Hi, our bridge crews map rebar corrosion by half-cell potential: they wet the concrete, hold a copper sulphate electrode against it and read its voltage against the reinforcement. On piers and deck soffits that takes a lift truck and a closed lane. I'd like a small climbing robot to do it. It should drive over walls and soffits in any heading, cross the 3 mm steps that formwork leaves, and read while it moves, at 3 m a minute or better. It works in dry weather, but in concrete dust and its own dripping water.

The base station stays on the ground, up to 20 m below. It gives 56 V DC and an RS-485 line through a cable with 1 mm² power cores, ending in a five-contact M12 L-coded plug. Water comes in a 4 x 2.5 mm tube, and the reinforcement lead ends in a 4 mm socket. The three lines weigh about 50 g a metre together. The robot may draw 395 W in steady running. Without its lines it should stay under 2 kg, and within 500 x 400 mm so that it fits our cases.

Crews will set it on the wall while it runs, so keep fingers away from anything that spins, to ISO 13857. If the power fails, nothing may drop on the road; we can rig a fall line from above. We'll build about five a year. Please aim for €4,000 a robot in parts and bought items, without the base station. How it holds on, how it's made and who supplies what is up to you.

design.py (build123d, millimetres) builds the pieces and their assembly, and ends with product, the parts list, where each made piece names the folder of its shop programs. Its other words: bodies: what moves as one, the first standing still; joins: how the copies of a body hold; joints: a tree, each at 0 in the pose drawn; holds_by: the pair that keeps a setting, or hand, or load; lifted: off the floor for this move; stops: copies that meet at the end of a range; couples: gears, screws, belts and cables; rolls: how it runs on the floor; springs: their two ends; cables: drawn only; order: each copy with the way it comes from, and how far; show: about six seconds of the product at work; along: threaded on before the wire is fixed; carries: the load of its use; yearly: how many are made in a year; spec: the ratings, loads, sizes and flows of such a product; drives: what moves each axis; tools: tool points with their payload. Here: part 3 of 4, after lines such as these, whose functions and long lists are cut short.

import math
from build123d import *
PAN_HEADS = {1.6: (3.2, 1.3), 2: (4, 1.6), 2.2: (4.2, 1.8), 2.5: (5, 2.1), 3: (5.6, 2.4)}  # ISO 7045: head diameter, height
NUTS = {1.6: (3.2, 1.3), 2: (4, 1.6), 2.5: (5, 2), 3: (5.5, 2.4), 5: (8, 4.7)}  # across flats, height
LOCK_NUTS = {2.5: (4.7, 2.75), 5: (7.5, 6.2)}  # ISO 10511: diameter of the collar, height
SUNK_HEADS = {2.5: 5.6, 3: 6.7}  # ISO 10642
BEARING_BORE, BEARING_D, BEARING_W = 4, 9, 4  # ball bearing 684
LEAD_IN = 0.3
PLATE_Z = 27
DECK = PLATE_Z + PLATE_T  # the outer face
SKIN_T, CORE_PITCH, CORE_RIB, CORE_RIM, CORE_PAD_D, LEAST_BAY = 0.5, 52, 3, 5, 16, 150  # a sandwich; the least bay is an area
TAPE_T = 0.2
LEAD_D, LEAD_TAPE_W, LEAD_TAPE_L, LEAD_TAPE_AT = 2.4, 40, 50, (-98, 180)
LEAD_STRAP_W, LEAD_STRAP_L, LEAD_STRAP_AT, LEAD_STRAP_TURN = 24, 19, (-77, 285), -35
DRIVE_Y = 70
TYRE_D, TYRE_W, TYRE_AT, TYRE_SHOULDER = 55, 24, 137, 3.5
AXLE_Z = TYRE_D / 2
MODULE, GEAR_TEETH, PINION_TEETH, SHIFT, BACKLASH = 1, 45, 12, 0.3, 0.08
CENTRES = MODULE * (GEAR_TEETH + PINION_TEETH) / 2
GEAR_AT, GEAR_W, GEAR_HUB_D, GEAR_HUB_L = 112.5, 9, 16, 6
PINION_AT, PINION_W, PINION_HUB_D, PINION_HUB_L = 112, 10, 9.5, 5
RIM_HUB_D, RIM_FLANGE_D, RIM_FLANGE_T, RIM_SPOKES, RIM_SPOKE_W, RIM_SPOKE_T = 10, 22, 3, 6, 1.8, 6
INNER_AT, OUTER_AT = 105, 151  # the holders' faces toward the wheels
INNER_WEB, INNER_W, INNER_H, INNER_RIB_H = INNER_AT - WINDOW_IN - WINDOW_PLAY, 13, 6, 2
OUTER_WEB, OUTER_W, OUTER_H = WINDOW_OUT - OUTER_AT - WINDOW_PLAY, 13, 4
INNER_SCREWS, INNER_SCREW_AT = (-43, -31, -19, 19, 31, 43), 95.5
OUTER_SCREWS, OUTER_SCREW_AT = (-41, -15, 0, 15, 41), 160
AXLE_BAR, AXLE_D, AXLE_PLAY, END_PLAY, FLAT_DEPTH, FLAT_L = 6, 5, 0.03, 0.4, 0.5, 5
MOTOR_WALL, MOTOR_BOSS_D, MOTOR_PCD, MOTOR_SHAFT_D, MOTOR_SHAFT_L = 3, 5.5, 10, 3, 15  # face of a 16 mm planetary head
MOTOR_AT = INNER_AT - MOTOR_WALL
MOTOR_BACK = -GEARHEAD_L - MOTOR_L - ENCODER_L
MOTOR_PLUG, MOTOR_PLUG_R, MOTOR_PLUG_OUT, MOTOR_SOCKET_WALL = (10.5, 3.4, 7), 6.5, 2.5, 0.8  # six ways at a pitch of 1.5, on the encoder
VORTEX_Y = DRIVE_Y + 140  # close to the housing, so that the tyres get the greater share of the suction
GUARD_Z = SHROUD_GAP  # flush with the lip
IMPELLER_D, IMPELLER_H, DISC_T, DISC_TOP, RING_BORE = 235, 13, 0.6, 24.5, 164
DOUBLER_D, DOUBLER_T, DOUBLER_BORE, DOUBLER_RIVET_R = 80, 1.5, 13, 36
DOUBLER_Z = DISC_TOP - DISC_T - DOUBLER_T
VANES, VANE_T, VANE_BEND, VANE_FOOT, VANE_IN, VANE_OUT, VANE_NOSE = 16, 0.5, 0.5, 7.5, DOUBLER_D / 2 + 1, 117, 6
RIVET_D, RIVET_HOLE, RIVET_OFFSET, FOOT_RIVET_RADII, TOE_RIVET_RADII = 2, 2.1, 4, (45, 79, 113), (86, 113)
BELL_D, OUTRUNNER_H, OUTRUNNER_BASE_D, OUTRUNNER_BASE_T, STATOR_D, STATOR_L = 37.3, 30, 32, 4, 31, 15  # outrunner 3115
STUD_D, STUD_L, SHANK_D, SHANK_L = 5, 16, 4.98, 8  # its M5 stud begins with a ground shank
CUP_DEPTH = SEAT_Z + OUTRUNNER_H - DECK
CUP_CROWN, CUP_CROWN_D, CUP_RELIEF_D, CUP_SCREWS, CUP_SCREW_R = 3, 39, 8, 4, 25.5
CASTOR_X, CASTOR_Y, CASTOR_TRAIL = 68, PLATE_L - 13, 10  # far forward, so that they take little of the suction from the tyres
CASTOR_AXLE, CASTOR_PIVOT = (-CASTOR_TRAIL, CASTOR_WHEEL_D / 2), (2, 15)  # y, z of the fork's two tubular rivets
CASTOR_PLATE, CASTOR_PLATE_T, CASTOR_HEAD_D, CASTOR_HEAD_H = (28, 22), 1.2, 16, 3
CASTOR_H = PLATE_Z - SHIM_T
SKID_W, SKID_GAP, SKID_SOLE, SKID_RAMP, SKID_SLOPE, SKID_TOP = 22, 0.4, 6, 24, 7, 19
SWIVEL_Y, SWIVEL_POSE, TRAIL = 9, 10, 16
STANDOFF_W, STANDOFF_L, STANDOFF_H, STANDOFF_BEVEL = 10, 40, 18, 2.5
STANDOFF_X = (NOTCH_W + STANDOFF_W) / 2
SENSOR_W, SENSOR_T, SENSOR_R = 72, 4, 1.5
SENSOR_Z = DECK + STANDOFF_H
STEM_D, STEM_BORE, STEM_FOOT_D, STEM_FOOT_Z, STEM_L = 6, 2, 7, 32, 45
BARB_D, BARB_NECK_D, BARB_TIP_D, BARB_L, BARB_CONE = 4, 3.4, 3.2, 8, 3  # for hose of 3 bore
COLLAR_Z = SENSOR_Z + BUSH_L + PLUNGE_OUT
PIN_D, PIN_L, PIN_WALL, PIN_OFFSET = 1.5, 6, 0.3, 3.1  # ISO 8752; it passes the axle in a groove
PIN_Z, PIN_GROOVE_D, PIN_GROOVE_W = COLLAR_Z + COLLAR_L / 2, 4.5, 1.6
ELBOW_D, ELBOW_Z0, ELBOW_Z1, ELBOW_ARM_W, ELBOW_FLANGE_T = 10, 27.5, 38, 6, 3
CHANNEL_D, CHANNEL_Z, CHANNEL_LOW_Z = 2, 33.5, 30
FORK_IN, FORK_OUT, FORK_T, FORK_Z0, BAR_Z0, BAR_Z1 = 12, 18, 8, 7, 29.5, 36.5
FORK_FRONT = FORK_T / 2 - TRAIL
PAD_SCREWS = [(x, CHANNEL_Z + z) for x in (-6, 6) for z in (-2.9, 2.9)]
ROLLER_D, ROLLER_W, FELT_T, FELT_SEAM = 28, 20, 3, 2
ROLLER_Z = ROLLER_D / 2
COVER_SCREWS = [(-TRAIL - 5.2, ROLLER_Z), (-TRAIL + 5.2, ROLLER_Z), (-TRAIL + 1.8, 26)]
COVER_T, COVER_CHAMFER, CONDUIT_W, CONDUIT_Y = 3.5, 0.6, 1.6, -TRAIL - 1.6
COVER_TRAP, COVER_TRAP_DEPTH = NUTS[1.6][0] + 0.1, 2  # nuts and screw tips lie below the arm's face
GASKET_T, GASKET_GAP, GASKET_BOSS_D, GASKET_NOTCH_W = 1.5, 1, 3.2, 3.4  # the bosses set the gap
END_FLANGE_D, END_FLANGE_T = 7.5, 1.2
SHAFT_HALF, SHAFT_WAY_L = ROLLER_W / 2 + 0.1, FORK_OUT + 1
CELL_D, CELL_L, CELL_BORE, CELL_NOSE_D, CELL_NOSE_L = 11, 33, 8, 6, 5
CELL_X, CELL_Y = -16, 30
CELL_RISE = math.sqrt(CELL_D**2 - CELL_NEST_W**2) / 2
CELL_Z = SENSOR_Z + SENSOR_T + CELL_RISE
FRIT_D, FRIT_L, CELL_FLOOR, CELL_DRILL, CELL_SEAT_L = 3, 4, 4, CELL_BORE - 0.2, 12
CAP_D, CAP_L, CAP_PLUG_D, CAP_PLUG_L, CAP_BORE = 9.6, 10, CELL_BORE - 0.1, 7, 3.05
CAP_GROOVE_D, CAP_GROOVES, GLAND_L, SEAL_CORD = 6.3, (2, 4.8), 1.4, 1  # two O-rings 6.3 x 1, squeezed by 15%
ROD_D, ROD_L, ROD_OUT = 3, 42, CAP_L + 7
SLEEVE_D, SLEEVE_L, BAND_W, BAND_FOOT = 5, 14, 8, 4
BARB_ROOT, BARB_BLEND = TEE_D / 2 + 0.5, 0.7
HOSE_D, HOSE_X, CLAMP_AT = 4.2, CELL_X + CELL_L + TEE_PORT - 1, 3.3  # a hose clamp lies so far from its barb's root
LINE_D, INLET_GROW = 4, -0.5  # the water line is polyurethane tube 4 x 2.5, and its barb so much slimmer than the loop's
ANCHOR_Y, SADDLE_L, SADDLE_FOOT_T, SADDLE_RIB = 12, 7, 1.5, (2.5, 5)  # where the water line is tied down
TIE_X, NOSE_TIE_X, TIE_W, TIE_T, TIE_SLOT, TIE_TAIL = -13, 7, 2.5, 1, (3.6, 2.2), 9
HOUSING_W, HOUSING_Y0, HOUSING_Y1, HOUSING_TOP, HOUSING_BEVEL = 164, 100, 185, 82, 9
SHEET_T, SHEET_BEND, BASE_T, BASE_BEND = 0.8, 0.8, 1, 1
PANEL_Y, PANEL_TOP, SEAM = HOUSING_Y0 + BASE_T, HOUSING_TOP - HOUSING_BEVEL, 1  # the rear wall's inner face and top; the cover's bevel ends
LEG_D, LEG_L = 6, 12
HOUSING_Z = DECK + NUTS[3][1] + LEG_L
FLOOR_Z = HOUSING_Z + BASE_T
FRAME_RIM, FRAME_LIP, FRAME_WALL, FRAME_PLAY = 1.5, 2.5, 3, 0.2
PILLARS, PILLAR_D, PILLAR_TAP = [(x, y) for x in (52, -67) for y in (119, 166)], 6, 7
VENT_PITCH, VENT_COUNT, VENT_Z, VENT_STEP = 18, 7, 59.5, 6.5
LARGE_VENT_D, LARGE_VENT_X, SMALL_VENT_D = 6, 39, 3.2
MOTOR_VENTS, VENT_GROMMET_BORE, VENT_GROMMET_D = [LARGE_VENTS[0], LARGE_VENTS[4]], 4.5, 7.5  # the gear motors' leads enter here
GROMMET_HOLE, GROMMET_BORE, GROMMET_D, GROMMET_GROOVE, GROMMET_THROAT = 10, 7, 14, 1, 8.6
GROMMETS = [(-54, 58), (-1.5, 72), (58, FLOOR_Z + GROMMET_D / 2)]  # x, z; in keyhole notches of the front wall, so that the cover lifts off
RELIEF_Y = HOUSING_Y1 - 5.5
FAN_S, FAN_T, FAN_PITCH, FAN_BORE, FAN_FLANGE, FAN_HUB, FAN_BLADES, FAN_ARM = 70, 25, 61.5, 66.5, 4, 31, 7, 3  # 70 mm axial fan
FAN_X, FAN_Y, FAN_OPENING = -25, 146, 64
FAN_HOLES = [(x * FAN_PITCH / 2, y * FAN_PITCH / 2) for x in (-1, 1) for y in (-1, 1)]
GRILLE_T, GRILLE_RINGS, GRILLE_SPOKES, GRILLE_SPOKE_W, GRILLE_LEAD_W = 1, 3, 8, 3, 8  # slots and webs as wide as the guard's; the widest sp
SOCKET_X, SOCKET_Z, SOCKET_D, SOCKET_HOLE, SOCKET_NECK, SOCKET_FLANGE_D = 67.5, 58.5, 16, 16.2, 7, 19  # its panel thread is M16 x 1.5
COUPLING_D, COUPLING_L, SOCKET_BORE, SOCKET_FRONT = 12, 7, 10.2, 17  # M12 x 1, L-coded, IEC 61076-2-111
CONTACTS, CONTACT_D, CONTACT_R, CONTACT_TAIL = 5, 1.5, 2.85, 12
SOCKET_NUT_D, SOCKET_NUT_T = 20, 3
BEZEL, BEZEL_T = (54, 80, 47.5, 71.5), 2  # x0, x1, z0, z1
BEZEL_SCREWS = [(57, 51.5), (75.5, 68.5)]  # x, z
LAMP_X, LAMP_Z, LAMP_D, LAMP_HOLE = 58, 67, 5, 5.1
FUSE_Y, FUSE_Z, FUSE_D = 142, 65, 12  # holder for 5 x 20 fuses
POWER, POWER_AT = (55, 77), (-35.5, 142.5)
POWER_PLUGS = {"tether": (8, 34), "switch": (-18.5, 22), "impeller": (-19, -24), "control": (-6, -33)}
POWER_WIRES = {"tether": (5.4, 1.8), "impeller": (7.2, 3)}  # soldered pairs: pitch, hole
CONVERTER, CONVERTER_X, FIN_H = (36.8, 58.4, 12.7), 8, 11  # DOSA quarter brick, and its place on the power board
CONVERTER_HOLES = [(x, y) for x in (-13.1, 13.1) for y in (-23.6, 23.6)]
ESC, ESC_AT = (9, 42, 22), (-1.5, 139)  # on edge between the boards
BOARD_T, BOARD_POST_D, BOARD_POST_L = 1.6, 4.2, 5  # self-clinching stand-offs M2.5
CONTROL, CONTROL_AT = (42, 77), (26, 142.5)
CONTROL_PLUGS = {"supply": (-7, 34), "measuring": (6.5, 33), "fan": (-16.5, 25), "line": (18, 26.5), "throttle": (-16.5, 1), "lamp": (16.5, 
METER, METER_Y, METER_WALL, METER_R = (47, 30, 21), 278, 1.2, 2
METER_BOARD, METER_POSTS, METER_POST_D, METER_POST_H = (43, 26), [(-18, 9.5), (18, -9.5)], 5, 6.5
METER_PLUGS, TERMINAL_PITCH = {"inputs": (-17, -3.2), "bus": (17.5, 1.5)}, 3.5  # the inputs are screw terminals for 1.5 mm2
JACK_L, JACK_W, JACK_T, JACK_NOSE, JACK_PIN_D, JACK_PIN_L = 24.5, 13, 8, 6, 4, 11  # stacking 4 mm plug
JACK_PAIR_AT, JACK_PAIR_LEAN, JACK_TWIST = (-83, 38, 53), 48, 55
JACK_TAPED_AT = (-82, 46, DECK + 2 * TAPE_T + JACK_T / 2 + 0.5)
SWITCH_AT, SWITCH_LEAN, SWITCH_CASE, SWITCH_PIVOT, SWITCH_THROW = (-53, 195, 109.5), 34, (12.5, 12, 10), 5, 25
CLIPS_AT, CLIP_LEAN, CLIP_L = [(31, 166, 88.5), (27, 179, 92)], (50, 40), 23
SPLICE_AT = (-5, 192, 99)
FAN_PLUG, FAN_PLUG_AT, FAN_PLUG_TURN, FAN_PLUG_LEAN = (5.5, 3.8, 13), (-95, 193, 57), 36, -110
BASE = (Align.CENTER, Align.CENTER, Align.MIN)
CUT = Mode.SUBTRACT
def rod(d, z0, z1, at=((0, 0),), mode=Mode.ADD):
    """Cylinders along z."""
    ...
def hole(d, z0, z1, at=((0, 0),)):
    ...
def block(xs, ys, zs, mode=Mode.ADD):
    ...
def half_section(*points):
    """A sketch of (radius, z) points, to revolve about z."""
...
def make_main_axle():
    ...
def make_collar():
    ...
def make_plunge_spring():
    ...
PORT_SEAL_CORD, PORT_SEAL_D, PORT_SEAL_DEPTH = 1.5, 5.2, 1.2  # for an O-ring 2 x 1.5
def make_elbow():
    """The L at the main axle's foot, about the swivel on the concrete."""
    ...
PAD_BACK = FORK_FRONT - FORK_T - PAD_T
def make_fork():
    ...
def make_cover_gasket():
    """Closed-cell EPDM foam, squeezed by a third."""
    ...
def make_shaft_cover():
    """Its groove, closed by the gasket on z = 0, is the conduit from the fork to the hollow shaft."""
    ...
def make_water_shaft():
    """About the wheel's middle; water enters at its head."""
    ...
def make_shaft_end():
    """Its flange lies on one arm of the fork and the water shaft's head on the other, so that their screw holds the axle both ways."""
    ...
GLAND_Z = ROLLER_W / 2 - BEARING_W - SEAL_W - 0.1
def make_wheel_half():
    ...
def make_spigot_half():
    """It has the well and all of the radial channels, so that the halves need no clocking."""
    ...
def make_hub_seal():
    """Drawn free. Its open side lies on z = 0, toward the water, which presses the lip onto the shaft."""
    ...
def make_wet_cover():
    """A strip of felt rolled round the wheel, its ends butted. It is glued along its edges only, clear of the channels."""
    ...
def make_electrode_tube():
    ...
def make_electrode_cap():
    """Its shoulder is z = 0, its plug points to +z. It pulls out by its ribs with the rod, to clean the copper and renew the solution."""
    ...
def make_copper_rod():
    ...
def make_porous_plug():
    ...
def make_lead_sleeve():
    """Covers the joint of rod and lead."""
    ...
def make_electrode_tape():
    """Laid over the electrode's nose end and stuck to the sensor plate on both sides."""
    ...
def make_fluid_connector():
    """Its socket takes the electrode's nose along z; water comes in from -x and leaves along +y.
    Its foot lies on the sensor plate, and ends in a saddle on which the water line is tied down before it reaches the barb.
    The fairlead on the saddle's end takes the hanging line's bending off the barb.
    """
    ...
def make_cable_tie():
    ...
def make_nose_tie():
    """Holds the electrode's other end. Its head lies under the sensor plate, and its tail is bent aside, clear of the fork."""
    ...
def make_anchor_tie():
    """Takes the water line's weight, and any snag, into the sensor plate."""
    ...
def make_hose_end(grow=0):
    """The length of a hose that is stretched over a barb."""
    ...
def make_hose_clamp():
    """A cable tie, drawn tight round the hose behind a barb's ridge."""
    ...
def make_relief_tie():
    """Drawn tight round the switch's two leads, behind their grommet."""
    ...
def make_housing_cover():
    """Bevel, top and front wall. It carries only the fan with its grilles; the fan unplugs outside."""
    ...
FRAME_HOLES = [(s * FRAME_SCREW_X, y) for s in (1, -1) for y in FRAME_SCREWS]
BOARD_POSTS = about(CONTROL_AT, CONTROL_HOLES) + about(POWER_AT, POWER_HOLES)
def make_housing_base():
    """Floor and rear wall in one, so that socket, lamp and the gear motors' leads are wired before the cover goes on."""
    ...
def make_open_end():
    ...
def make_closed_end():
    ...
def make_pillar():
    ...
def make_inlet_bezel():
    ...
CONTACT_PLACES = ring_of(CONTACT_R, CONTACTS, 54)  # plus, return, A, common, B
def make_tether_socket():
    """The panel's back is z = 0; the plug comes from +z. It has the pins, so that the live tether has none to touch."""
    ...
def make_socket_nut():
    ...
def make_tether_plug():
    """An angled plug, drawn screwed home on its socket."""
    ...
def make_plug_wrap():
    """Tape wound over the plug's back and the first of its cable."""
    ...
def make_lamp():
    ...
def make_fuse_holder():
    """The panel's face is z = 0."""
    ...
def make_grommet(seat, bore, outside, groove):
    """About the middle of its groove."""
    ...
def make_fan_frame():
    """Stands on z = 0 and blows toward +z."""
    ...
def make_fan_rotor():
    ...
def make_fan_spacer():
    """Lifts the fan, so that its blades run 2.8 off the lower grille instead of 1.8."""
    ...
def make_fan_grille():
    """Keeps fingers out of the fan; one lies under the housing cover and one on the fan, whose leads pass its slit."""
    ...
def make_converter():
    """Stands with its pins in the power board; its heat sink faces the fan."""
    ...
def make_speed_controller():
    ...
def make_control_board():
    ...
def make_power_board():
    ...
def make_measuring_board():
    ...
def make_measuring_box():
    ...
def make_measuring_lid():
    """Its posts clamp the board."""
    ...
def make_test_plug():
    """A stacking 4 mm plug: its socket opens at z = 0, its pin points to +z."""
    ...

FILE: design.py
def make_taped_coupler():
    """A 4 mm socket wound with tape, about the plug that it sits on. The first ends the reinforcement lead; the second only caps a bare pin."""
    with BuildPart() as coupler:
        with BuildSketch(Plane.XY.offset(JACK_L - JACK_NOSE + 0.2)):
            SlotOverall(JACK_W - 1, JACK_T + 1)
        extrude(amount=JACK_NOSE + JACK_PIN_L + 1.5)
        fillet(coupler.edges().group_by(Axis.Z)[-1], 2)
        hole(JACK_T - 0.8, 0, JACK_L)
        hole(1.6, 0, 2 * JACK_L, [(x, 0) for x in both(JACK_W - 1)])  # the tape's creases
        hole(JACK_PIN_D, 0, JACK_L + JACK_PIN_L + 0.3)
    return coupler.part


def make_test_clip():
    """A crocodile clip, hidden in its boot; the lead enters at z = 0."""
    with BuildPart() as boot:
        for z, w, t in ((0, 8, 7), (6, 11, 9.5), (CLIP_L - 8, 10.5, 8.5), (CLIP_L, 7.5, 6)):
            with BuildSketch(Plane.XY.offset(z)):
                Ellipse(w / 2, t / 2)
        loft()
        hole(5.4, 0, 3)  # the boot's open mouth
    return boot.part


def make_fan_connector():
    """Plug and socket, latched together along z."""
    w, t, length = FAN_PLUG
    with BuildPart() as pair:
        block(both(w - 1), both(t - 1), (0, length))
        block(both(w), both(t), (length / 3, length))
        block(both(w / 3), (0, t / 2 + 0.6), (length / 6, length / 2))  # latch
    return pair.part


def make_splice():
    with BuildPart() as splice:
        rod(8, 0, 11)
        fillet(circles(splice, 8), 2.5)
    return splice.part

def make_switch_body():
    """The case's top is z = 0."""
    w, l, h = SWITCH_CASE
    with BuildPart() as switch:
        block(both(w), both(l), (-h, 0))
        chamfer(switch.edges().group_by(Axis.Z)[0], 0.5)
        rod(6, 0, SWITCH_PIVOT + 1.5)
        hole(4.4, SWITCH_PIVOT - 2.4, SWITCH_PIVOT + 1.5)
        for x in (-4, 4):
            block((x - 0.4, x + 0.4), both(2), (-h - 3, -h))
    return switch.part


def make_switch_nut():
    """Nut and washer, run onto the bush."""
    with BuildPart() as nut:
        rod(11.5, 0, 0.8)
        with BuildSketch():
            RegularPolygon(4.2, 6, major_radius=False)
        extrude(amount=3)
        hole(6, 0, 3)
    return nut.part


def make_switch_lever():
    with BuildPart() as lever:
        for z, w, t in ((1, 2, 2), (6, 3.4, 2.6), (14, 5.6, 2.4)):
            with BuildSketch(Plane.XY.offset(z)):
                Ellipse(w / 2, t / 2)
        loft()
        Sphere(2.15)
    return lever.part


# ---- Standard parts
def make_screw(d, length, head=None):
    """Pan or button head with a cross recess; threads are plain."""
    head_d, head_h = head or PAN_HEADS[d]
    with BuildPart() as screw:
        rod(head_d, 0, head_h)
        fillet(circles(screw, head_d)[-1], head_h / 2)
        rod(d, -length, 0)
        chamfer(circles(screw, d)[0], 0.12 * d)
        with Locations((0, 0, head_h / 2)), PolarLocations(0, 2, angular_range=180):
            Box(head_d / 2, d / 5, head_h, align=BASE, mode=CUT)
    return screw.part


def make_tapping_screw(length):
    with BuildPart() as screw:
        add(make_screw(2.2, length))
        revolve(half_section((0.2, -length), (1.2, -length), (1.2, 1.9 - length)), Axis.Z, mode=CUT)
    return screw.part


def hexagon_socket(across, depth):
    with BuildSketch() as socket:
        RegularPolygon(across / 2, 6, major_radius=False)
    return extrude(socket.sketch, depth, dir=(0, 0, -1), mode=CUT)


def make_sunk_screw(d, length):
    r, head = d / 2, SUNK_HEADS[d] / 2
    with BuildPart() as screw:
        revolve(half_section((0, 0), (head, 0), (r, r - head), (r, 0.1 * d - length), (0.4 * d, -length), (0, -length)), Axis.Z)
        hexagon_socket(d - 1, 0.44 * d)
    return screw.part


def make_set_screw(d, length):
    with BuildPart() as screw:
        rod(d, -length, 0)
        chamfer(circles(screw, d)[0], 0.12 * d)
        hexagon_socket(d / 2, 1.2)
    return screw.part


def make_nut(d, size=None):
    across, height = size or NUTS[d]
    with BuildPart() as nut:
        with BuildSketch():
            RegularPolygon(across / 2, 6, major_radius=False)
            Circle(d / 2, mode=CUT)
        extrude(amount=height)
    return nut.part


def make_lock_nut(d):
    collar_d, height = LOCK_NUTS[d]
    with BuildPart() as nut:
        add(make_nut(d))
        rod(collar_d, 0, height)
        fillet(circles(nut, collar_d)[-1], 0.11 * d)
        hole(d, 0, height)
    return nut.part


def make_sleeve(outside, inside, length):
    """Spacers, stand-offs and bearing rings."""
    with BuildPart() as sleeve:
        rod(outside, 0, length)
        hole(inside, 0, length)
    return sleeve.part


def make_spring_pin():
    with BuildPart() as pin:
        rod(PIN_D, *both(PIN_L))
        chamfer(circles(pin, PIN_D), PIN_WALL / 2)
        hole(PIN_D - 2 * PIN_WALL, *both(PIN_L))
        block((0, PIN_D), both(0.18), both(PIN_L), CUT)  # slot
    return pin.part


def make_rivet(grip):
    with BuildPart() as rivet:
        rod(3.5, -grip - 1.2, 1.2)
        fillet(circles(rivet, 3.5), 1.15)
        hole(4, -grip, 0)
        rod(RIVET_D, -grip, 0)
    return rivet.part


def make_o_ring(bore, cord):
    with BuildPart() as ring:
        Torus((bore + cord) / 2, cord / 2)
    return ring.part


# ---- Places
HEADING = Rot(0, 0, 180)
FLIP, ALONG_X, TO_REAR = Rot(180, 0, 0), Plane.YZ.location, Plane.XZ.location
SIDES = [Pos(0, DRIVE_Y, AXLE_Z) * Rot(0, 0, turn) * ALONG_X for turn in (0, 180)]  # right, left; z runs outward
WHEELS = [side * Pos(s * CENTRES, 0) * Rot(0, 0, 180 * (s < 0)) for side, signs in zip(SIDES, ((-1, 1), (1, -1))) for s in signs]  # rear, front of each
TYRES = [Pos(s * TYRE_AT, DRIVE_Y + y, AXLE_Z) * ALONG_X for s in (1, -1) for y in (-CENTRES, CENTRES)]
VORTEX = Pos(0, VORTEX_Y)
OUTRUNNER = VORTEX * Pos(0, 0, DECK + CUP_DEPTH) * FLIP
CASTORS = [Pos(s * CASTOR_X, CASTOR_Y) for s in (1, -1)]
SWIVEL = Pos(0, SWIVEL_Y) * Rot(0, 0, SWIVEL_POSE)
ROLLER = SWIVEL * Pos(0, -TRAIL, ROLLER_Z) * ALONG_X
ROLLER_HALVES = [ROLLER * FLIP, ROLLER]
CHEEK = SWIVEL * Pos(-FORK_OUT - GASKET_GAP, 0, 0) * ALONG_X
CELL = Pos(CELL_X, CELL_Y, CELL_Z) * ALONG_X
TEE = Pos(HOSE_X, CELL_Y, CELL_Z) * ALONG_X
BARBS = [Pos(HOSE_X, CELL_Y - BARB_ROOT, CELL_Z) * TO_REAR, Pos(HOSE_X, CELL_Y, CELL_Z + BARB_ROOT), SWIVEL * Pos(0, 0, STEM_FOOT_Z + STEM_L)]
FAN = Pos(FAN_X, FAN_Y, HOUSING_TOP + GRILLE_T)  # on its spacer
GRILLE_ZS = (-2 * GRILLE_T - SHEET_T, FAN_T)  # from the fan's foot: under the housing cover, and on the fan
REAR_WALL = Pos(0, HOUSING_Y0, 0) * TO_REAR
SOCKET = Pos(SOCKET_X, PANEL_Y, SOCKET_Z) * TO_REAR
LAMP = Pos(LAMP_X, PANEL_Y + 1, LAMP_Z) * TO_REAR
FUSE = Pos(HOUSING_W / 2, FUSE_Y, FUSE_Z) * ALONG_X
CONTROL_Z = HOUSING_Z + BOARD_POST_L
BRICK = Pos(*POWER_AT, CONTROL_Z + BOARD_T) * Pos(CONVERTER_X, 0)
FAN_CONNECTOR = Pos(FAN_PLUG_AT) * Rot(0, 0, FAN_PLUG_TURN) * Rot(FAN_PLUG_LEAN, 0, 0)
LEAD_TAPE = Pos(*LEAD_TAPE_AT, DECK)
LEAD_STRAP = Pos(*LEAD_STRAP_AT, DECK) * Rot(0, 0, LEAD_STRAP_TURN)
METER_BOX = Pos(0, METER_Y, DECK)
JACK_PAIR = Pos(JACK_PAIR_AT) * Rot(0, JACK_PAIR_LEAN, 0)
JACK_GREEN = JACK_PAIR * Pos(0, 0, JACK_L) * Rot(0, 0, 180 + JACK_TWIST)
JACK_TAPED = Pos(JACK_TAPED_AT) * ALONG_X
CLIPS = [Pos(at) * Rot(0, lean, 0) for at, lean in zip(CLIPS_AT, CLIP_LEAN)]
SPLICE = Pos(SPLICE_AT)
SWITCH = Pos(SWITCH_AT) * Rot(0, SWITCH_LEAN, 0)
BEARINGS = [wheel * Pos(0, 0, z) for wheel in WHEELS for z in (INNER_AT - BEARING_W, OUTER_AT)] + [half * Pos(0, 0, ROLLER_W / 2 - BEARING_W) for half in ROLLER_HALVES]
INNER_HOLES = [p for p in HOLDER_HOLES if abs(p[0]) == INNER_SCREW_AT]
OUTER_HOLES = [p for p in HOLDER_HOLES if abs(p[0]) == OUTER_SCREW_AT]
BUTTON = (5.7, 1.65)  # ISO 7380 M3


def spots(points, z, turn=Location()):
    return [Pos(x, y, z) * turn for x, y in points]


def copies(piece, places):
    return [place * piece for place in places]


def point(place, *xyz):
    return [round(v, 3) for v in (HEADING * place * Pos(*xyz)).position]


def way(place, *xyz):
    return [round(v, 5) for v in (HEADING * place * Pos(*xyz)).position - (HEADING * place).position]


if __name__ == "__main__":
    test_plug, short_screw = make_test_plug(), make_screw(3, 6)
    assembly = Compound(children=[
        Pos(0, 0, PLATE_Z + SKIN_T) * make_chassis_plate(),  # Chassis plate-1
        Pos(0, 0, PLATE_Z) * make_inner_skin(),  # Inner skin-1
        Pos(0, 0, DECK - SKIN_T) * make_outer_skin(),  # Outer skin-1
        *copies(make_nut(2.5), spots(TRAPS, PLATE_Z + SKIN_T)),  # Guard nut
        Pos(0, 0, PLATE_Z) * make_edge_tape(),  # Edge tape-1
        Pos(0, 0, DECK + TAPE_T) * make_masking_tape(),  # Masking tape-1
        LEAD_TAPE * make_lead_tape(LEAD_TAPE_W, LEAD_TAPE_L),  # Lead tape-1
        LEAD_STRAP * make_lead_tape(LEAD_STRAP_W, LEAD_STRAP_L),  # Lead strap-1
        *copies(make_inner_holder(), [side * Pos(0, 0, INNER_AT) for side in SIDES]),  # Inner holder
        *copies(make_outer_holder(), [side * Pos(0, 0, OUTER_AT) * Rot(0, 180, 0) for side in SIDES]),  # Outer holder
        *copies(make_screw(2, 12), spots(INNER_HOLES, DECK + INNER_H)),  # Inner holder screw
        *copies(make_screw(2, 10), spots(OUTER_HOLES, DECK + OUTER_H)),  # Outer holder screw
        *copies(make_nut(2), spots(INNER_HOLES + OUTER_HOLES, PLATE_Z, FLIP)),  # Holder nut
        *copies(make_gear_motor(), [side * Pos(0, 0, MOTOR_AT) for side in SIDES]),  # Gear motor
        *copies(make_gear_motor_shaft(), [side * Pos(0, 0, MOTOR_AT) for side in SIDES]),  # Gear motor shaft
        *copies(make_motor_plug(), [side * Pos(0, 0, MOTOR_AT) for side in SIDES]),  # Drive plug
        *copies(make_screw(2, 6), [side * p for side in SIDES for p in spots(MOTOR_HOLES, INNER_AT)]),  # Gear motor screw
        *copies(make_pinion(), [side * Pos(0, 0, PINION_AT) for side in SIDES]),  # Pinion
        *copies(make_set_screw(2.5, 3), [side * Pos(MOTOR_SHAFT_D / 2 - FLAT_DEPTH + 3, 0, PINION_AT - PINION_HUB_L / 2) * Rot(0, 90, 0) for side in SIDES]),  # Pinion set screw
        *copies(make_sleeve(BEARING_D, 5.9, BEARING_W), BEARINGS),  # Bearing outer ring
        *copies(make_sleeve(5.6, BEARING_BORE, BEARING_W), BEARINGS),  # Bearing inner ring
        *copies(make_axle(), [wheel * Pos(0, 0, INNER_AT + END_PLAY / 2) for wheel in WHEELS]),  # Axle
        *copies(make_wheel_gear(), [wheel * Pos(0, 0, GEAR_AT) for wheel in WHEELS]),  # Wheel gear
        *copies(make_set_screw(2.5, 6), [wheel * Pos(AXLE_D / 2 - FLAT_DEPTH + 6, 0, GEAR_AT - GEAR_HUB_L / 2) * Rot(0, 90, 0) for wheel in WHEELS]),  # Gear set screw
        *copies(make_rim(), [wheel * Pos(0, 0, TYRE_AT) for wheel in WHEELS]),  # Rim
        *copies(make_screw(2.5, 8), [wheel * p for wheel in WHEELS for p in spots(RIM_HOLES, GEAR_AT + GEAR_W + RIM_FLANGE_T)]),  # Rim screw
        *copies(make_tyre(), TYRES),  # Tyre
        *copies(make_tyre_foam(), TYRES),  # Tyre foam
        VORTEX * Pos(0, 0, DECK) * make_impeller_holder(),  # Impeller holder-1
        OUTRUNNER * make_outrunner_stator(),  # Impeller motor stator-1
        OUTRUNNER * make_outrunner_bell(),  # Impeller motor bell-1
        *copies(short_screw, [VORTEX * p for p in spots(OUTRUNNER_HOLES, DECK + CUP_DEPTH + CUP_CROWN)]),  # Impeller motor screw
        VORTEX * Pos(*CUP_LEAD, DECK + CUP_DEPTH + CUP_CROWN) * make_phase_bush(),  # Phase grommet-1
        VORTEX * Pos(0, 0, DISC_TOP) * make_impeller_hub(),  # Impeller hub-1
        VORTEX * Pos(0, 0, DISC_TOP - DISC_T) * FLIP * make_lock_nut(STUD_D),  # Hub nut-1
        VORTEX * make_shroud(),  # Shroud-1
        *copies(make_screw(3, 8, BUTTON), [VORTEX * p for p in spots(CUP_HOLES, PLATE_Z, FLIP)]),  # Flange screw
        VORTEX * Pos(0, 0, DISC_TOP - DISC_T) * make_impeller_disc(),  # Impeller disc-1
        VORTEX * Pos(0, 0, DOUBLER_Z) * make_impeller_doubler(),  # Impeller doubler-1
        *copies(make_rivet(DISC_T + DOUBLER_T), [VORTEX * p for p in spots(DOUBLER_RIVETS, DISC_TOP)]),  # Doubler rivet
        *copies(make_vane(), [VORTEX * Rot(0, 0, 360 * k / VANES) * Pos(0, 0, DISC_TOP - DISC_T) for k in range(VANES)]),  # Vane
        VORTEX * Pos(0, 0, DISC_TOP - IMPELLER_H) * make_impeller_ring(),  # Impeller ring-1
        *copies(make_rivet(DISC_T + VANE_T), [VORTEX * p for p in spots(DISC_RIVETS, DISC_TOP) + spots(RING_RIVETS, DISC_TOP - IMPELLER_H, FLIP)]),  # Vane rivet
        *copies(make_screw(3, 6, BUTTON), [VORTEX * p for p in spots(HUB_HOLES, DOUBLER_Z, FLIP)]),  # Impeller screw
        VORTEX * Pos(0, 0, GUARD_Z) * make_guard(),  # Guard-1
        *copies(make_sunk_screw(2.5, 25), spots(TRAPS, GUARD_Z, FLIP)),  # Guard screw
        *copies(make_castor_shim(), [castor * Pos(0, 0, CASTOR_H) for castor in CASTORS]),  # Castor shim
        *copies(make_castor_plate(), CASTORS),  # Castor plate
        *copies(make_castor_fork(), CASTORS),  # Castor fork
        *copies(make_castor_wheel(), [castor * Pos(0, *CASTOR_AXLE) * ALONG_X for castor in CASTORS]),  # Castor wheel
        Pos(0, 0, DECK) * make_nose_lip(),  # Nose lip-1
        *copies(make_screw(2, 10), spots(CASTOR_SCREWS, DECK + SKIN_T)),  # Castor screw
        *copies(make_nut(2), spots(CASTOR_SCREWS, CASTOR_H - CASTOR_PLATE_T, FLIP)),  # Castor nut
        *copies(make_nose_skid(), [castor * ALONG_X for castor in CASTORS]),  # Nose skid
        *copies(make_screw(2.5, 25), [castor * ALONG_X * p for castor in CASTORS for p in spots((CASTOR_AXLE, CASTOR_PIVOT), SKID_W / 2)]),  # Skid screw
        *copies(make_lock_nut(2.5), [castor * ALONG_X * p for castor in CASTORS for p in spots((CASTOR_AXLE, CASTOR_PIVOT), -SKID_W / 2, FLIP)]),  # Skid nut
        *copies(make_stand_off(), [Pos(0, STANDOFF_L / 2, DECK) * Rot(0, 0, turn) * Pos(STANDOFF_X, 0) for turn in (0, 180)]),  # Stand-off
        *copies(make_tapping_screw(9.5), spots(FOOT_HOLES, PLATE_Z, FLIP) + spots(SENSOR_HOLES, SENSOR_Z + SENSOR_T)),  # Stand-off screw
        Pos(0, 0, SENSOR_Z) * make_sensor_plate(),  # Sensor plate-1
        Pos(0, SWIVEL_Y, SENSOR_Z) * make_swivel_bush(),  # Swivel bush-1
        Pos(0, SWIVEL_Y, SENSOR_Z) * make_bush_liner(),  # Bush liner-1
        SWIVEL * Pos(0, 0, STEM_FOOT_Z) * make_main_axle(),  # Main axle-1
        SWIVEL * Pos(0, 0, COLLAR_Z) * make_collar(),  # Collar-1
        SWIVEL * Pos(0, PIN_OFFSET, PIN_Z) * ALONG_X * make_spring_pin(),  # Collar pin-1
        SWIVEL * Pos(0, 0, ELBOW_Z1) * make_plunge_spring(),  # Plunge spring-1
        SWIVEL * make_elbow(),  # Elbow-1
        SWIVEL * Pos(0, FORK_FRONT + PORT_SEAL_DEPTH / 2, CHANNEL_Z) * TO_REAR * make_o_ring(CHANNEL_D, PORT_SEAL_CORD),  # Elbow seal-1
        SWIVEL * make_fork(),  # Fork-1
        *copies(make_screw(1.6, 16), [SWIVEL * Pos(x, PAD_BACK, z) * TO_REAR for x, z in PAD_SCREWS]),  # Fork screw
        *copies(make_nut(1.6), [SWIVEL * Pos(x, FORK_FRONT + ELBOW_FLANGE_T, z) * TO_REAR * FLIP for x, z in PAD_SCREWS]),  # Fork nut
        CHEEK * Pos(0, 0, (GASKET_GAP - GASKET_T) / 2) * make_cover_gasket(),  # Cover gasket-1
        CHEEK * make_shaft_cover(),  # Shaft cover-1
        *copies(make_screw(1.6, 10), [CHEEK * p for p in spots(COVER_SCREWS, -COVER_T, FLIP)]),  # Cover screw
        *copies(make_nut(1.6), [CHEEK * p for p in spots(COVER_SCREWS, GASKET_GAP + FORK_OUT - FORK_IN - COVER_TRAP_DEPTH)]),  # Cover nut
        ROLLER * make_water_shaft(),  # Water shaft-1
        ROLLER * Pos(0, 0, SHAFT_HALF) * make_shaft_end(),  # Shaft end-1
        ROLLER * Pos(0, 0, FORK_OUT + END_FLANGE_T) * make_screw(2, 14),  # Shaft screw-1
        ROLLER_HALVES[0] * make_wheel_half(),  # Wheel half-1
        ROLLER_HALVES[1] * make_spigot_half(),  # Spigot half-1
        *copies(make_hub_seal(), [half * Pos(0, 0, GLAND_Z) for half in ROLLER_HALVES]),  # Hub seal
        ROLLER * Rot(0, 0, 150) * make_wet_cover(),  # Wet cover-1
        CELL * make_electrode_tube(),  # Electrode tube-1
        CELL * make_electrode_cap(),  # Electrode cap-1
        *copies(make_o_ring(CAP_GROOVE_D, SEAL_CORD), [CELL * Pos(0, 0, z) for z in CAP_GROOVES]),  # Cap seal
        CELL * Pos(0, 0, -ROD_OUT) * make_copper_rod(),  # Copper rod-1
        CELL * Pos(0, 0, CELL_L + CELL_NOSE_L - FRIT_L) * make_porous_plug(),  # Porous plug-1
        CELL * Pos(0, 0, -CAP_L - 1.5) * make_lead_sleeve(),  # Lead sleeve-1
        CELL * Pos(0, -CELL_RISE, CELL_L - BAND_W - LEAD_IN) * make_electrode_tape(),  # Electrode tape-1
        CELL * Pos(0, 0, CELL_L) * make_fluid_connector(),  # Fluid connector-1
        CELL * Pos(0, 0, TIE_X - CELL_X) * make_cable_tie(),  # Cable tie-1
        CELL * Pos(0, 0, NOSE_TIE_X - CELL_X) * make_nose_tie(),  # Nose tie-1
        Pos(HOSE_X, ANCHOR_Y, CELL_Z) * TO_REAR * make_anchor_tie(),  # Anchor tie-1
        BARBS[0] * make_hose_end(INLET_GROW),  # Line end-1
        *copies(make_hose_end(), BARBS[1:]),  # Hose end
        *copies(make_hose_clamp(), [barb * Pos(0, 0, CLAMP_AT) for barb in BARBS]),  # Hose clamp
        *copies(make_sunk_screw(3, 25), spots(PILLARS, PLATE_Z, FLIP)),  # Leg screw
        *copies(make_nut(3), spots(PILLARS, DECK)),  # Leg nut
        *copies(make_sleeve(LEG_D, 3.2, LEG_L), spots(PILLARS, HOUSING_Z - LEG_L)),  # Leg
        make_housing_base(),  # Housing base-1
        *copies(make_pillar(), spots(PILLARS, FLOOR_Z)),  # Pillar
        make_open_end(),  # Open end-1
        make_closed_end(),  # Closed end-1
        *copies(make_tapping_screw(6.5), spots(FRAME_HOLES, HOUSING_Z, FLIP)),  # End screw
        FUSE * make_fuse_holder(),  # Fuse holder-1
        FUSE * Pos(0, 0, FRAME_PLAY / 2 - FRAME_RIM) * FLIP * make_nut(FUSE_D, (14, 3)),  # Fuse holder nut-1
        Pos(*POWER_AT, CONTROL_Z) * make_power_board(),  # Power board-1
        BRICK * make_converter(),  # Converter-1
        *copies(short_screw, [BRICK * p for p in spots(CONVERTER_HOLES, -BOARD_T, FLIP)]),  # Converter screw
        Pos(*ESC_AT, FLOOR_Z) * make_speed_controller(),  # Speed controller-1
        Pos(*CONTROL_AT, CONTROL_Z) * make_control_board(),  # Control board-1
        *copies(make_sleeve(BOARD_POST_D, 2.5, BOARD_POST_L), spots(BOARD_POSTS, HOUSING_Z)),  # Board post
        *copies(make_screw(2.5, 6), spots(BOARD_POSTS, CONTROL_Z + BOARD_T)),  # Board screw
        make_housing_cover(),  # Housing cover-1
        *copies(short_screw, spots(PILLARS, HOUSING_TOP)),  # Housing screw
        *copies(make_grommet(GROMMET_HOLE, GROMMET_BORE, GROMMET_D, GROMMET_GROOVE), [Pos(x, HOUSING_Y1 - SHEET_T / 2, z) * TO_REAR for x, z in GROMMETS]),  # Grommet
        *copies(make_grommet(LARGE_VENT_D, VENT_GROMMET_BORE, VENT_GROMMET_D, BASE_T), [Pos(x, HOUSING_Y0 + BASE_T / 2, z) * TO_REAR for x, z in MOTOR_VENTS]),  # Vent grommet
        Pos(GROMMETS[0][0], RELIEF_Y, GROMMETS[0][1]) * TO_REAR * make_relief_tie(),  # Relief tie-1
        REAR_WALL * make_inlet_bezel(),  # Inlet bezel-1

        *copies(make_screw(2, 6), [REAR_WALL * p for p in spots(BEZEL_SCREWS, BEZEL_T)]),  # Bezel screw
        *copies(make_nut(2), [REAR_WALL * p for p in spots(BEZEL_SCREWS, -BASE_T, FLIP)]),  # Bezel nut
        SOCKET * make_tether_socket(),  # Tether socket-1
        SOCKET * Pos(0, 0, BASE_T + BEZEL_T) * make_socket_nut(),  # Socket nut-1
        SOCKET * make_tether_plug(),  # Tether plug-1
        SOCKET * make_plug_wrap(),  # Plug wrap-1
        LAMP * make_lamp(),  # Pilot lamp-1
        FAN * make_fan_frame(),  # Fan frame-1
        FAN * make_fan_rotor(),  # Fan rotor-1
        FAN * Pos(0, 0, -GRILLE_T) * make_fan_spacer(),  # Fan spacer-1
        *copies(make_fan_grille(), [FAN * Pos(0, 0, z) for z in GRILLE_ZS]),  # Fan grille
        *copies(make_screw(3, 10), [FAN * p for p in spots(FAN_HOLES, GRILLE_ZS[0], FLIP)]),  # Fan screw
        *copies(make_screw(3, 8), [FAN * p for p in spots(FAN_HOLES, FAN_T + GRILLE_T)]),  # Grille screw
        *copies(make_nut(3), [FAN * p * Rot(0, 0, 15 if x * y > 0 else 45) for z in (FAN_FLANGE, FAN_T - FAN_FLANGE - NUTS[3][1]) for (x, y), p in zip(FAN_HOLES, spots(FAN_HOLES, z))]),  # Fan nut
        FAN_CONNECTOR * make_fan_connector(),  # Fan connector-1
        METER_BOX * make_measuring_box(),  # Measuring box-1
        METER_BOX * Pos(0, 0, METER_POST_H) * make_measuring_board(),  # Measuring board-1
        METER_BOX * make_measuring_lid(),  # Measuring lid-1
        *copies(make_tapping_screw(19), [METER_BOX * p for p in spots(METER_POSTS, METER[2])]),  # Lid screw
        *copies(test_plug, [JACK_TAPED, JACK_PAIR]),  # Red plug
        JACK_GREEN * test_plug,  # Green plug-1
        *copies(make_taped_coupler(), [JACK_TAPED, JACK_GREEN]),  # Taped coupler
        CLIPS[0] * make_test_clip(),  # Red clip-1
        CLIPS[1] * make_test_clip(),  # Black clip-1
        SPLICE * make_splice(),  # Taped splice-1
        SWITCH * make_switch_body(),  # Main switch-1
        SWITCH * Pos(0, 0, 3) * make_switch_nut(),  # Switch nut-1
        SWITCH * Pos(0, 0, SWITCH_PIVOT) * Rot(0, SWITCH_THROW / 2, 0) * make_switch_lever(),  # Switch lever-1
    ])
    assembly.locate(HEADING)


def named(piece, *numbers):
    return [f"{piece}-{n}" for n in numbers]


def span(piece, first, last):
    return named(piece, *range(first, last + 1))


def made(name, material, finish, **more):
    return {name: {"folder": name.lower().replace(" ", "_").replace("-", "_"), "material": material, "finish": finish, **more}}


def unit(bought, material, finish, grams, **more):
    return {"bought": bought, "material": material, "finish": finish, "grams": grams, **more}


def thread(d, pitch, z0, z1, at=(0, 0), male=False):
    return {"male": male, "d": d, "pitch": pitch, "from": [*at, z0], "to": [*at, z1]}


def put(names, comes_from=None, travel=40, **more):
    step = {"put": [names] if isinstance(names, str) else names, **more}
    return {**step, "from": list(comes_from), "travel": travel} if comes_from else step


def cable(d, finish, *points):
    """A lead through those points, on the frame unless a point names its body first."""
    bodies = [p[0] if isinstance(p[0], str) else "frame" for p in points]
    places = [Vector(point(Location(), *p[-3:])) for p in points]
    legs = [(b - a).normalized() for a, b in zip(places, places[1:])]
    ways = [legs[0], *[(a + b).normalized() for a, b in zip(legs, legs[1:])], legs[-1]]
    return {"d": d, "finish": finish, "through": [[body, list(p), [round(v, 4) for v in w]] for body, p, w in zip(bodies, places, ways)]}


UP, DOWN, FRONT, REAR, RIGHT, LEFT = [way(Location(), *v) for v in ((0, 0, 1), (0, 0, -1), (0, 1, 0), (0, -1, 0), (1, 0, 0), (-1, 0, 0))]
ROLL_WAY, ROLL_BACK = way(ROLLER, 0, 0, 1), way(ROLLER, 0, 0, -1)
HANDS, HALVES = ("right", "left"), ("Wheel half-1", "Spigot half-1")
WHEEL_BODIES = [f"{hand} {end} wheel" for hand in HANDS for end in ("rear", "front")]
WHEEL_JOINTS = [f"{hand} {end}" for hand in HANDS for end in ("drive", "front wheel")]
RATIO = GEAR_TEETH / PINION_TEETH
GEAR_MOTOR = "planetary gear motor 16 mm, 12 V, 0.3 A, 128:1, 85 rpm, 0.15 N m, with encoder and 6-way socket"
OUTRUNNER_NAME = "brushless motor 3115, outer rotor 37 x 30, 900 rpm/V, 12 V, 40 A, 5 mm shaft with M5 end"
CASTOR_NAME = "miniature swivel castor, top plate 28 x 22, 19 x 8 nylon wheel on a hollow axle, 5 kg"
FAN_NAME = "axial fan with brushless motor, 70 x 70 x 25, 12 V, 2 W, 48 m3/h"
TYRE_NAME = "model car tyre 55 x 24 with foam insert"
SWITCH_NAME = "toggle switch M6, on-off, SPST, 5 A 48 V DC"
SOCKET_NAME = "circular power connector M12, L-coded, 5 pins, panel, rear mount, 63 V, 16 A"
FUSE_NAME = "panel fuse holder M12, 16 A, with 5 x 20 ceramic fuse T12.5A, 125 V DC"
PLUG_NAME = "stacking 4 mm test plug, 30 V"
TIE_NAME = "cable tie 2.5 x 100, nylon, 80 N"
CLIP_NAME = "miniature test clip in a full boot, 23 mm, 1 A"
CREAM, NATURAL, BLUE = "#efe6c4 plastic", "#d6d2c2 plastic", "#0a82ee plastic"


def wheel_steps(n):
    out, back = way(WHEELS[n - 1], 0, 0, 1), way(WHEELS[n - 1], 0, 0, -1)
    return {"group": f"wheel {n}", "steps": [
        put(f"Axle-{n}"), put(f"Wheel gear-{n}", back, 30), put(f"Gear set screw-{n}", way(WHEELS[n - 1], 1, 0, 0), 10), put(f"Rim-{n}", out, 50),
        put(span("Rim screw", 3 * n - 2, 3 * n), out), put([f"Tyre-{n}", f"Tyre foam-{n}"], out, 35)]}


def bearing(n):
    return [f"Bearing outer ring-{n}", f"Bearing inner ring-{n}"]


def module_steps(n):
    out, back, first = way(SIDES[n - 1], 0, 0, 1), way(SIDES[n - 1], 0, 0, -1), 4 * n - 3
    return [
        {"group": f"outer holder {n}", "steps": [put(f"Outer holder-{n}"), put(bearing(first + 1), back, 10), put(bearing(first + 3), back, 10)]},
        wheel_steps(2 * n - 1), wheel_steps(2 * n),
        {"group": f"drive {n}", "steps": [
            put(f"Inner holder-{n}"), put(bearing(first), out, 10), put(bearing(first + 2), out, 10),
            put([f"Gear motor-{n}", f"Gear motor shaft-{n}"], back), put(span("Gear motor screw", 2 * n - 1, 2 * n), out, 25),
            put(f"Pinion-{n}", out, 20), put(f"Pinion set screw-{n}", way(SIDES[n - 1], 1, 0, 0), 10),
            put(f"@wheel {2 * n - 1}", out, 30), put(f"@wheel {2 * n}", out, 30), put(f"@outer holder {n}", out, 15)]},
        put(f"@drive {n}", UP, 70)]


def castor_steps(n):
    return [put(f"Castor shim-{n}", DOWN), put([f"Castor plate-{n}", f"Castor fork-{n}", f"Castor wheel-{n}"], DOWN)]


MOTOR_END = MOTOR_AT + MOTOR_BACK - MOTOR_PLUG_OUT
BOARD_TOP = CONTROL_Z + BOARD_T
TERMINAL_Z, TERMINAL_FACE = BOARD_TOP + 3, 3  # where a lead enters a screw terminal
ESC_REAR, ESC_FRONT = [ESC_AT[1] + y for y in both(ESC[1])]
METER_LEAD_Z = DECK + METER_POST_H + BOARD_T + 2.5
BARB_TIP = BARB_ROOT + BARB_L
STEM_TOP = STEM_FOOT_Z + STEM_L + BARB_L
RED, YELLOW, GREEN, SKY = "#e23a4c plastic", "#f2c64b plastic", "#57b947 plastic", "#58c4f2 plastic"
BLACK, CLEAR_HOSE = "#2a2d38 rubber", "#e9edf0 plastic"
SWITCH_GROMMET, MOTOR_GROMMET, BUS_GROMMET = GROMMETS


def local(place, *xyz):
    return tuple((place * Pos(*xyz)).position)


def plug(name, dx=0, dy=0):
    """Down into that plug of the control board, so far from its middle."""
    x, y = about(CONTROL_AT, [CONTROL_PLUGS[name]])[0]
    return [(x + dx, y + dy, BOARD_TOP + z) for z in (12, 6)]


def pad(name, side, heights=(6, 0)):
    """Down to the plus (1) or minus (-1) side of that pair of pads or that plug of the power board."""
    x, y = about(POWER_AT, [POWER_PLUGS[name]])[0]
    dx = side * POWER_WIRES[name][0] / 2 if name in POWER_WIRES else side
    return [(x + dx, y, BOARD_TOP + z) for z in heights]


def terminal(name, dx):
    """From the rear into that screw terminal of the control board."""
    x, y = about(CONTROL_AT, [CONTROL_PLUGS[name]])[0]
    return [(x + dx, y - TERMINAL_FACE - gap, TERMINAL_Z) for gap in (1.5, 0)]


def switch_lead(side):
    """From the power board's terminal out through the front wall."""
    x, y = about(POWER_AT, [POWER_PLUGS["switch"]])[0]
    return [(x + side * TERMINAL_PITCH / 2, y + TERMINAL_FACE, TERMINAL_Z), *through(SWITCH_GROMMET, side * LEAD_D / 2, inside=(8.5, 7, 4))]


def motor_lead(side, dy, dz):
    """From a gear motor's plug in through its vent in the rear wall."""
    x, dx, z = MOTOR_VENTS[side < 0][0], side * dy, AXLE_Z + MOTOR_PLUG_R + dz
    return [(side * MOTOR_END, DRIVE_Y + dy, z), (side * (MOTOR_END - 6) + dx, 72 + dy, z + 3), (side * 31 + dx, 80, 50 + dz), (x + dx, 93, VENT_Z - 0.5 + dz),
            *[(x + dx, HOUSING_Y0 + y, VENT_Z + dz) for y in (-2, 2.5)]]


def phase_lead(dx, dz, start_z):
    """From the speed controller out through the front wall, and in an arch down through the holder's crown."""
    (x, y), crown = about((0, VORTEX_Y), [CUP_LEAD])[0], DECK + CUP_DEPTH
    return [(ESC_AT[0], ESC_FRONT, start_z), (ESC_AT[0] + dx, 168, 65 + 2 * dz), *through(MOTOR_GROMMET, dx, dz, inside=(7, 4)), (1.5 + dx, 197, 76 + dz), (x - 2 + dx, y - 11, 81 + dz),
            (x + dx, y - 2.5 + 0.7 * dz, 77.5 + 0.7 * dz), *[(x + dx, y + dz, crown + z) for z in (8, 5, 0)]]


def under_tape(lane):
    """Along the chassis, under the lead tape and the lead strap."""
    return [local(place, lane * LEAD_D, dy, LEAD_D / 2 + rise) for place, half in ((LEAD_TAPE, LEAD_TAPE_L / 2), (LEAD_STRAP, LEAD_STRAP_L / 2))
            for dy, rise in ((-half - 5, 0.5), (-half, 0), (2 - half, 0), (half - 2, 0), (half, 0), (half + 5, 0.3))]


def through(grommet, dx=0, dz=0, inside=(4,)):
    """Out through that grommet of the front wall."""
    return [(grommet[0] + dx, HOUSING_Y1 - y, grommet[1] + dz) for y in (*inside, -3)]


def pin(k):
    return local(SOCKET, *CONTACT_PLACES[k], -CONTACT_TAIL)


def into_meter(name, lane=0):
    """Through the measuring box's end wall into that connector, so many ways from its middle."""
    x, y = METER_PLUGS[name]
    return [(math.copysign(reach, x), METER_Y + y + lane * TERMINAL_PITCH, METER_LEAD_Z) for reach in (METER[0] / 2 + 8, abs(x) + TERMINAL_FACE)]


product = {
    "name": "Wall-climbing bridge inspection robot",
    "yearly": 5,
    "pieces": {
        **made("Chassis plate", "ABS", "#2b3134 plastic"),
        **made("Inner skin", "aluminium 5052-H32", "#46524f paint"),
        **made("Outer skin", "aluminium 5052-H32", "#46524f paint"),
        **made("Nose lip", "aluminium 5052-H32", "#6c7b78 paint"),
        **made("Inner holder", "acetal (POM)", "#dfe3e3 plastic"),
        **made("Outer holder", "acetal (POM)", "#dfe3e3 plastic"),
        **made("Axle", "stainless steel 303", "stainless steel"),
        **made("Wheel gear", "acetal (POM)", "white plastic"),
        **made("Pinion", "brass C360", "brass"),
        **made("Rim", "PA12", "#b3182b plastic"),
        **made("Impeller holder", "aluminium 6061-T6", "aluminium"),
        **made("Impeller hub", "aluminium 6061-T6", "aluminium"),
        **made("Shroud", "PA12", "black plastic"),
        **made("Impeller disc", "aluminium 5052-H32", "aluminium"),
        **made("Impeller ring", "aluminium 5052-H32", "aluminium"),
        **made("Vane", "aluminium 5052-H32", "aluminium"),
        **made("Guard", "aluminium 5052-H32", "aluminium"),
        **made("Castor shim", "aluminium 5052-H32", "aluminium"),
        **made("Nose skid", "PTFE", "white plastic"),
        **made("Stand-off", "PA12", BLUE),
        **made("Sensor plate", "acrylic", NATURAL),
        **made("Swivel bush", "PVC", "#e2dcc6 plastic"),
        **made("Bush liner", "PTFE", "white plastic"),
        **made("Main axle", "PC", NATURAL),
        **made("Collar", "acetal (POM)", "#e8e4d6 plastic"),
        **made("Plunge spring", "stainless steel 304", "stainless steel"),
        **made("Elbow", "resin", NATURAL),
        **made("Fork", "resin", NATURAL),
        **made("Cover gasket", "foam", "#c9c6bb rubber"),
        **made("Shaft cover", "resin", NATURAL),
        **made("Water shaft", "acetal (POM)", "white plastic"),
        **made("Shaft end", "acetal (POM)", "white plastic"),
        **made("Wheel half", "PVC", NATURAL),
        **made("Spigot half", "PVC", NATURAL),
        **made("Wet cover", "felt", "#b9bcbb felt"),
        **made("Electrode tube", "acrylic", "#3fa893 plastic"),
        **made("Electrode cap", "PVC", "#35c4b0 plastic"),
        **made("Copper rod", "copper", "copper"),
        **made("Fluid connector", "resin", "#dcdcdc plastic"),
        **made("Housing base", "aluminium 5052-H32", "#c6c9d6 paint"),
        **made("Housing cover", "aluminium 5052-H32", "#8f98a8 paint"),
        **made("Pillar", "aluminium 6061-T6", "aluminium"),
        **made("Open end", "PA12", "#e6e8ee plastic"),
        **made("Closed end", "PA12", "#e6e8ee plastic"),
        **made("Inlet bezel", "ABS", "#35373d plastic"),
        **made("Control board", "FR4", "green plastic"),
        **made("Power board", "FR4", "green plastic"),
        **made("Measuring board", "FR4", "green plastic"),
        **made("Measuring box", "PA12", "#d5d7dc plastic"),
        **made("Measuring lid", "PA12", "#d5d7dc plastic"),
        **made("Impeller doubler", "aluminium 5052-H32", "aluminium"),
        **made("Fan spacer", "aluminium 5052-H32", "aluminium"),
        **made("Fan grille", "aluminium 5052-H32", "aluminium"),
        "Edge tape": unit("PVC insulating tape 0.2, blue", "PVC", BLUE, 2, flexible=True),
        "Lead tape": unit("PVC insulating tape 0.2, blue, 50 wide", "PVC", BLUE, 0.5, flexible=True),
        "Lead strap": unit("PVC insulating tape 0.2, blue, 19 wide", "PVC", BLUE, 0.15, flexible=True),
        "Electrode tape": unit("PVC insulating tape 0.2, green", "PVC", "#0aa566 plastic", 0.1, flexible=True),
        "Masking tape": unit("crepe masking tape 0.2", "paper", CREAM, 0.3, flexible=True),
        "Gear motor": unit(GEAR_MOTOR, "steel", "#4b4f55 paint", 42, threads=[thread(2, 0.4, 0, -4, p) for p in MOTOR_HOLES]),
        "Gear motor shaft": unit(GEAR_MOTOR, "stainless steel 420", "steel", 1),
        "Drive plug": unit("keyed crimp plug, 6 ways, 1.5 mm pitch, 1 A", "PA6", "white plastic", 0.3),
        "Tyre": unit(TYRE_NAME, "rubber NR", "#4a4c54 rubber", 12),
        "Tyre foam": unit(TYRE_NAME, "foam", "grey foam", 1),
        "Impeller motor stator": unit(OUTRUNNER_NAME, "copper on silicon steel", "copper", 64, threads=[thread(3, 0.5, 0, OUTRUNNER_BASE_T, p) for p in OUTRUNNER_HOLES]),
        "Impeller motor bell": unit(OUTRUNNER_NAME, "aluminium and steel", "grey anodised", 50, threads=[thread(STUD_D, 0.8, OUTRUNNER_H + SHANK_L, OUTRUNNER_H + STUD_L, male=True)]),
        "Phase grommet": unit("rubber sleeve grommet for an 8 mm hole, 8 x 5.8", "rubber EPDM", "black rubber", 0.2),
        "Castor plate": unit(CASTOR_NAME, "PA6-GF30", "black plastic", 3),
        "Castor fork": unit(CASTOR_NAME, "PA6-GF30", "black plastic", 3),
        "Castor wheel": unit(CASTOR_NAME, "PA6", "white plastic", 2.5),
        "Porous plug": unit("porous ceramic frit 3 x 4", "ceramic", "white plastic", 0.1),
        "Lead sleeve": unit("heat-shrink sleeve 6/3, adhesive-lined", "polyolefin", "#10c08c plastic", 0.2, flexible=True),
        "Cable tie": unit(TIE_NAME, "pa66", "#d4f3f0 plastic", 0.3, flexible=True),
        "Nose tie": unit(f"{TIE_NAME}, natural", "pa66", CLEAR_HOSE, 0.3, flexible=True),
        "Anchor tie": unit(f"{TIE_NAME}, cut flush", "pa66", CLEAR_HOSE, 0.2, flexible=True),
        "Hose clamp": unit(f"{TIE_NAME}, trimmed", "pa66", CLEAR_HOSE, 0.1),
        "Line end": unit("clear polyether polyurethane hose 2.5 x 4, 98 Shore A, 10 bar, its end", "TPU", CLEAR_HOSE, 0.07),
        "Hose end": unit("clear silicone hose 3 x 4.2, its end", "silicone", CLEAR_HOSE, 0.05),
        "Relief tie": unit(f"{TIE_NAME}, black, trimmed", "pa66", "black plastic", 0.1),
        "Collar pin": unit("slotted spring pin ISO 8752 1.5 x 6, stainless", "stainless spring steel 301", "stainless steel", 0.05, flexible=True),
        "Leg": unit("round spacer M3 x 12, bore 3.2, outside 6, nylon", "PA6", "black plastic", 0.3),
        "Fuse holder": unit(FUSE_NAME, "PBT-GF30", "black plastic", 5, threads=[thread(FUSE_D, 1, 0, -8, male=True)]),
        "Fuse holder nut": unit("panel nut M12 x 1, nylon", "PA6", "black plastic", 0.3, threads=[thread(FUSE_D, 1, 0, 3)]),
        "Converter": unit("isolated DC-DC converter, quarter brick with heat sink, 56 V (36 to 75) to 12 V, 500 W, with on/off pin", "aluminium", "black anodised", 90, threads=[thread(3, 0.5, 0, 6, p) for p in CONVERTER_HOLES]),
        "Speed controller": unit("sensorless brushless speed controller 12 V, 50 A, with speed output", "FR4", "#23409a plastic", 28),
        "Grommet": unit("rubber grommet for a 10 mm hole, 10 x 7, 1 mm panel", "rubber EPDM", "black rubber", 0.65, flexible=True),
        "Vent grommet": unit("rubber grommet for a 6 mm hole, 6 x 4.5, 1 mm panel", "rubber EPDM", "black rubber", 0.1),  # a slim one, hardly wider than its vent
        "Tether socket": unit(SOCKET_NAME, "zinc", "nickel plated", 17, threads=[thread(SOCKET_D, 1.5, 0, SOCKET_NECK, male=True), thread(COUPLING_D, 1, SOCKET_NECK, SOCKET_FRONT, male=True)]),
        "Socket nut": unit("round panel nut M16 x 1.5, aluminium", "aluminium 6061-T6", "#ffa52e paint", 0.9, threads=[thread(SOCKET_D, 1.5, 0, SOCKET_NUT_T)]),
        "Tether plug": unit("circular power cable plug M12, L-coded, 5 contacts, angled, 63 V, 16 A", "zinc", "#85878f paint", 22, threads=[thread(COUPLING_D, 1, SOCKET_FRONT - COUPLING_L, SOCKET_FRONT)]),
        "Plug wrap": unit("crepe masking tape 19 mm, wound", "paper", CREAM, 2),
        "Pilot lamp": {"bought": "LED 5", "finish": "#ffa52e plastic"},
        "Fan frame": unit(FAN_NAME, "PBT-GF30", "#2f333a plastic", 33),
        "Fan rotor": unit(FAN_NAME, "PBT-GF30", "#2f333a plastic", 23),
        "Fan connector": unit("latching in-line connector pair, 2 ways, 2 mm pitch, 2 A", "PA6", "white plastic", 0.3),
        "Red plug": unit(PLUG_NAME, "PA6 and brass", "#ee2b40 plastic", 5),
        "Green plug": unit(PLUG_NAME, "PA6 and brass", "#10c09a plastic", 5),
        "Taped coupler": unit("4 mm in-line socket, taped", "PA6 and brass", CREAM, 3),
        "Red clip": unit(CLIP_NAME, "PVC and steel", "#dc2446 plastic", 1.5),
        "Black clip": unit(CLIP_NAME, "PVC and steel", "#2b2b31 plastic", 1.5),
        "Taped splice": unit("two wire splices under one wrap of tape", "PA6", CREAM, 0.5),
        "Main switch": unit(SWITCH_NAME, "thermoset plastic", "#232b2d plastic", 4),
        "Switch lever": unit(SWITCH_NAME, "PA6", "#232b35 plastic", 0.4),
        "Switch nut": unit(SWITCH_NAME, "brass", "nickel plated", 1),
        "Housing screw": unit("nylon pan head screw M3 x 6", "PA6", "white plastic", 0.1, threads=[thread(3, 0.5, 0, -6, male=True)]),
        "Leg nut": unit("nylon nut M3", "PA6", "white plastic", 0.06, threads=[thread(3, 0.5, 0, NUTS[3][1])]),
        "Vane rivet": {"bought": "RIVET 2x1.3", "material": "aluminium 5052-H32", "finish": "aluminium"},
        "Doubler rivet": {"bought": "RIVET 2x2.1", "material": "aluminium 5052-H32", "finish": "aluminium"},
        "Elbow seal": {"bought": "ORING 2x1.5", "material": "rubber NBR"},
        "Hub seal": unit("rotary shaft seal 4 x 8 x 2, type G, springless, nbr", "rubber NBR", "black rubber", 0.2),  # in silicone grease: the pair drags 1.5 N mm, and the wet felt drives with 9 or more
        "Cap seal": {"bought": "ORING 6.3x1", "material": "rubber EPDM"},
        # Screws and nuts in metal threads go in with medium thread-locking compound.
        **{name: {"bought": standard, "material": "stainless steel 304", "finish": "stainless steel"} for standard, names in {
            "BEARING 684": ["Bearing outer ring", "Bearing inner ring"],
            "ISO7045 M1.6x10": ["Cover screw"], "ISO7045 M1.6x16": ["Fork screw"], "ISO7045 M2x6": ["Gear motor screw", "Bezel screw"], "ISO7045 M2x10": ["Outer holder screw", "Castor screw"],
            "ISO7045 M2x12": ["Inner holder screw"], "ISO7045 M2x14": ["Shaft screw"], "ISO7045 M2.5x6": ["Board screw"], "ISO7045 M2.5x8": ["Rim screw"], "ISO7045 M2.5x25": ["Skid screw"],
            "ISO7045 M3x6": ["Impeller motor screw", "Converter screw"], "ISO7045 M3x8": ["Grille screw"], "ISO7045 M3x10": ["Fan screw"], "ISO7380 M3x6": ["Impeller screw"], "ISO7380 M3x8": ["Flange screw"],
            "ISO10642 M2.5x25": ["Guard screw"], "ISO10642 M3x25": ["Leg screw"], "ISO4026 M2.5x3": ["Pinion set screw"], "ISO4026 M2.5x6": ["Gear set screw"], "STANDOFF M2.5x5": ["Board post"],
            "TAPPING 2.2x6.5": ["End screw"], "TAPPING 2.2x9.5": ["Stand-off screw"], "TAPPING 2.2x19": ["Lid screw"],
            "ISO4032 M1.6": ["Fork nut", "Cover nut"], "ISO4032 M2": ["Holder nut", "Castor nut", "Bezel nut"], "ISO4032 M2.5": ["Guard nut"], "ISO4032 M3": ["Fan nut"],
            "ISO10511 M2.5": ["Skid nut"], "ISO7040 M5": ["Hub nut"],
        }.items() for name in names},
    },
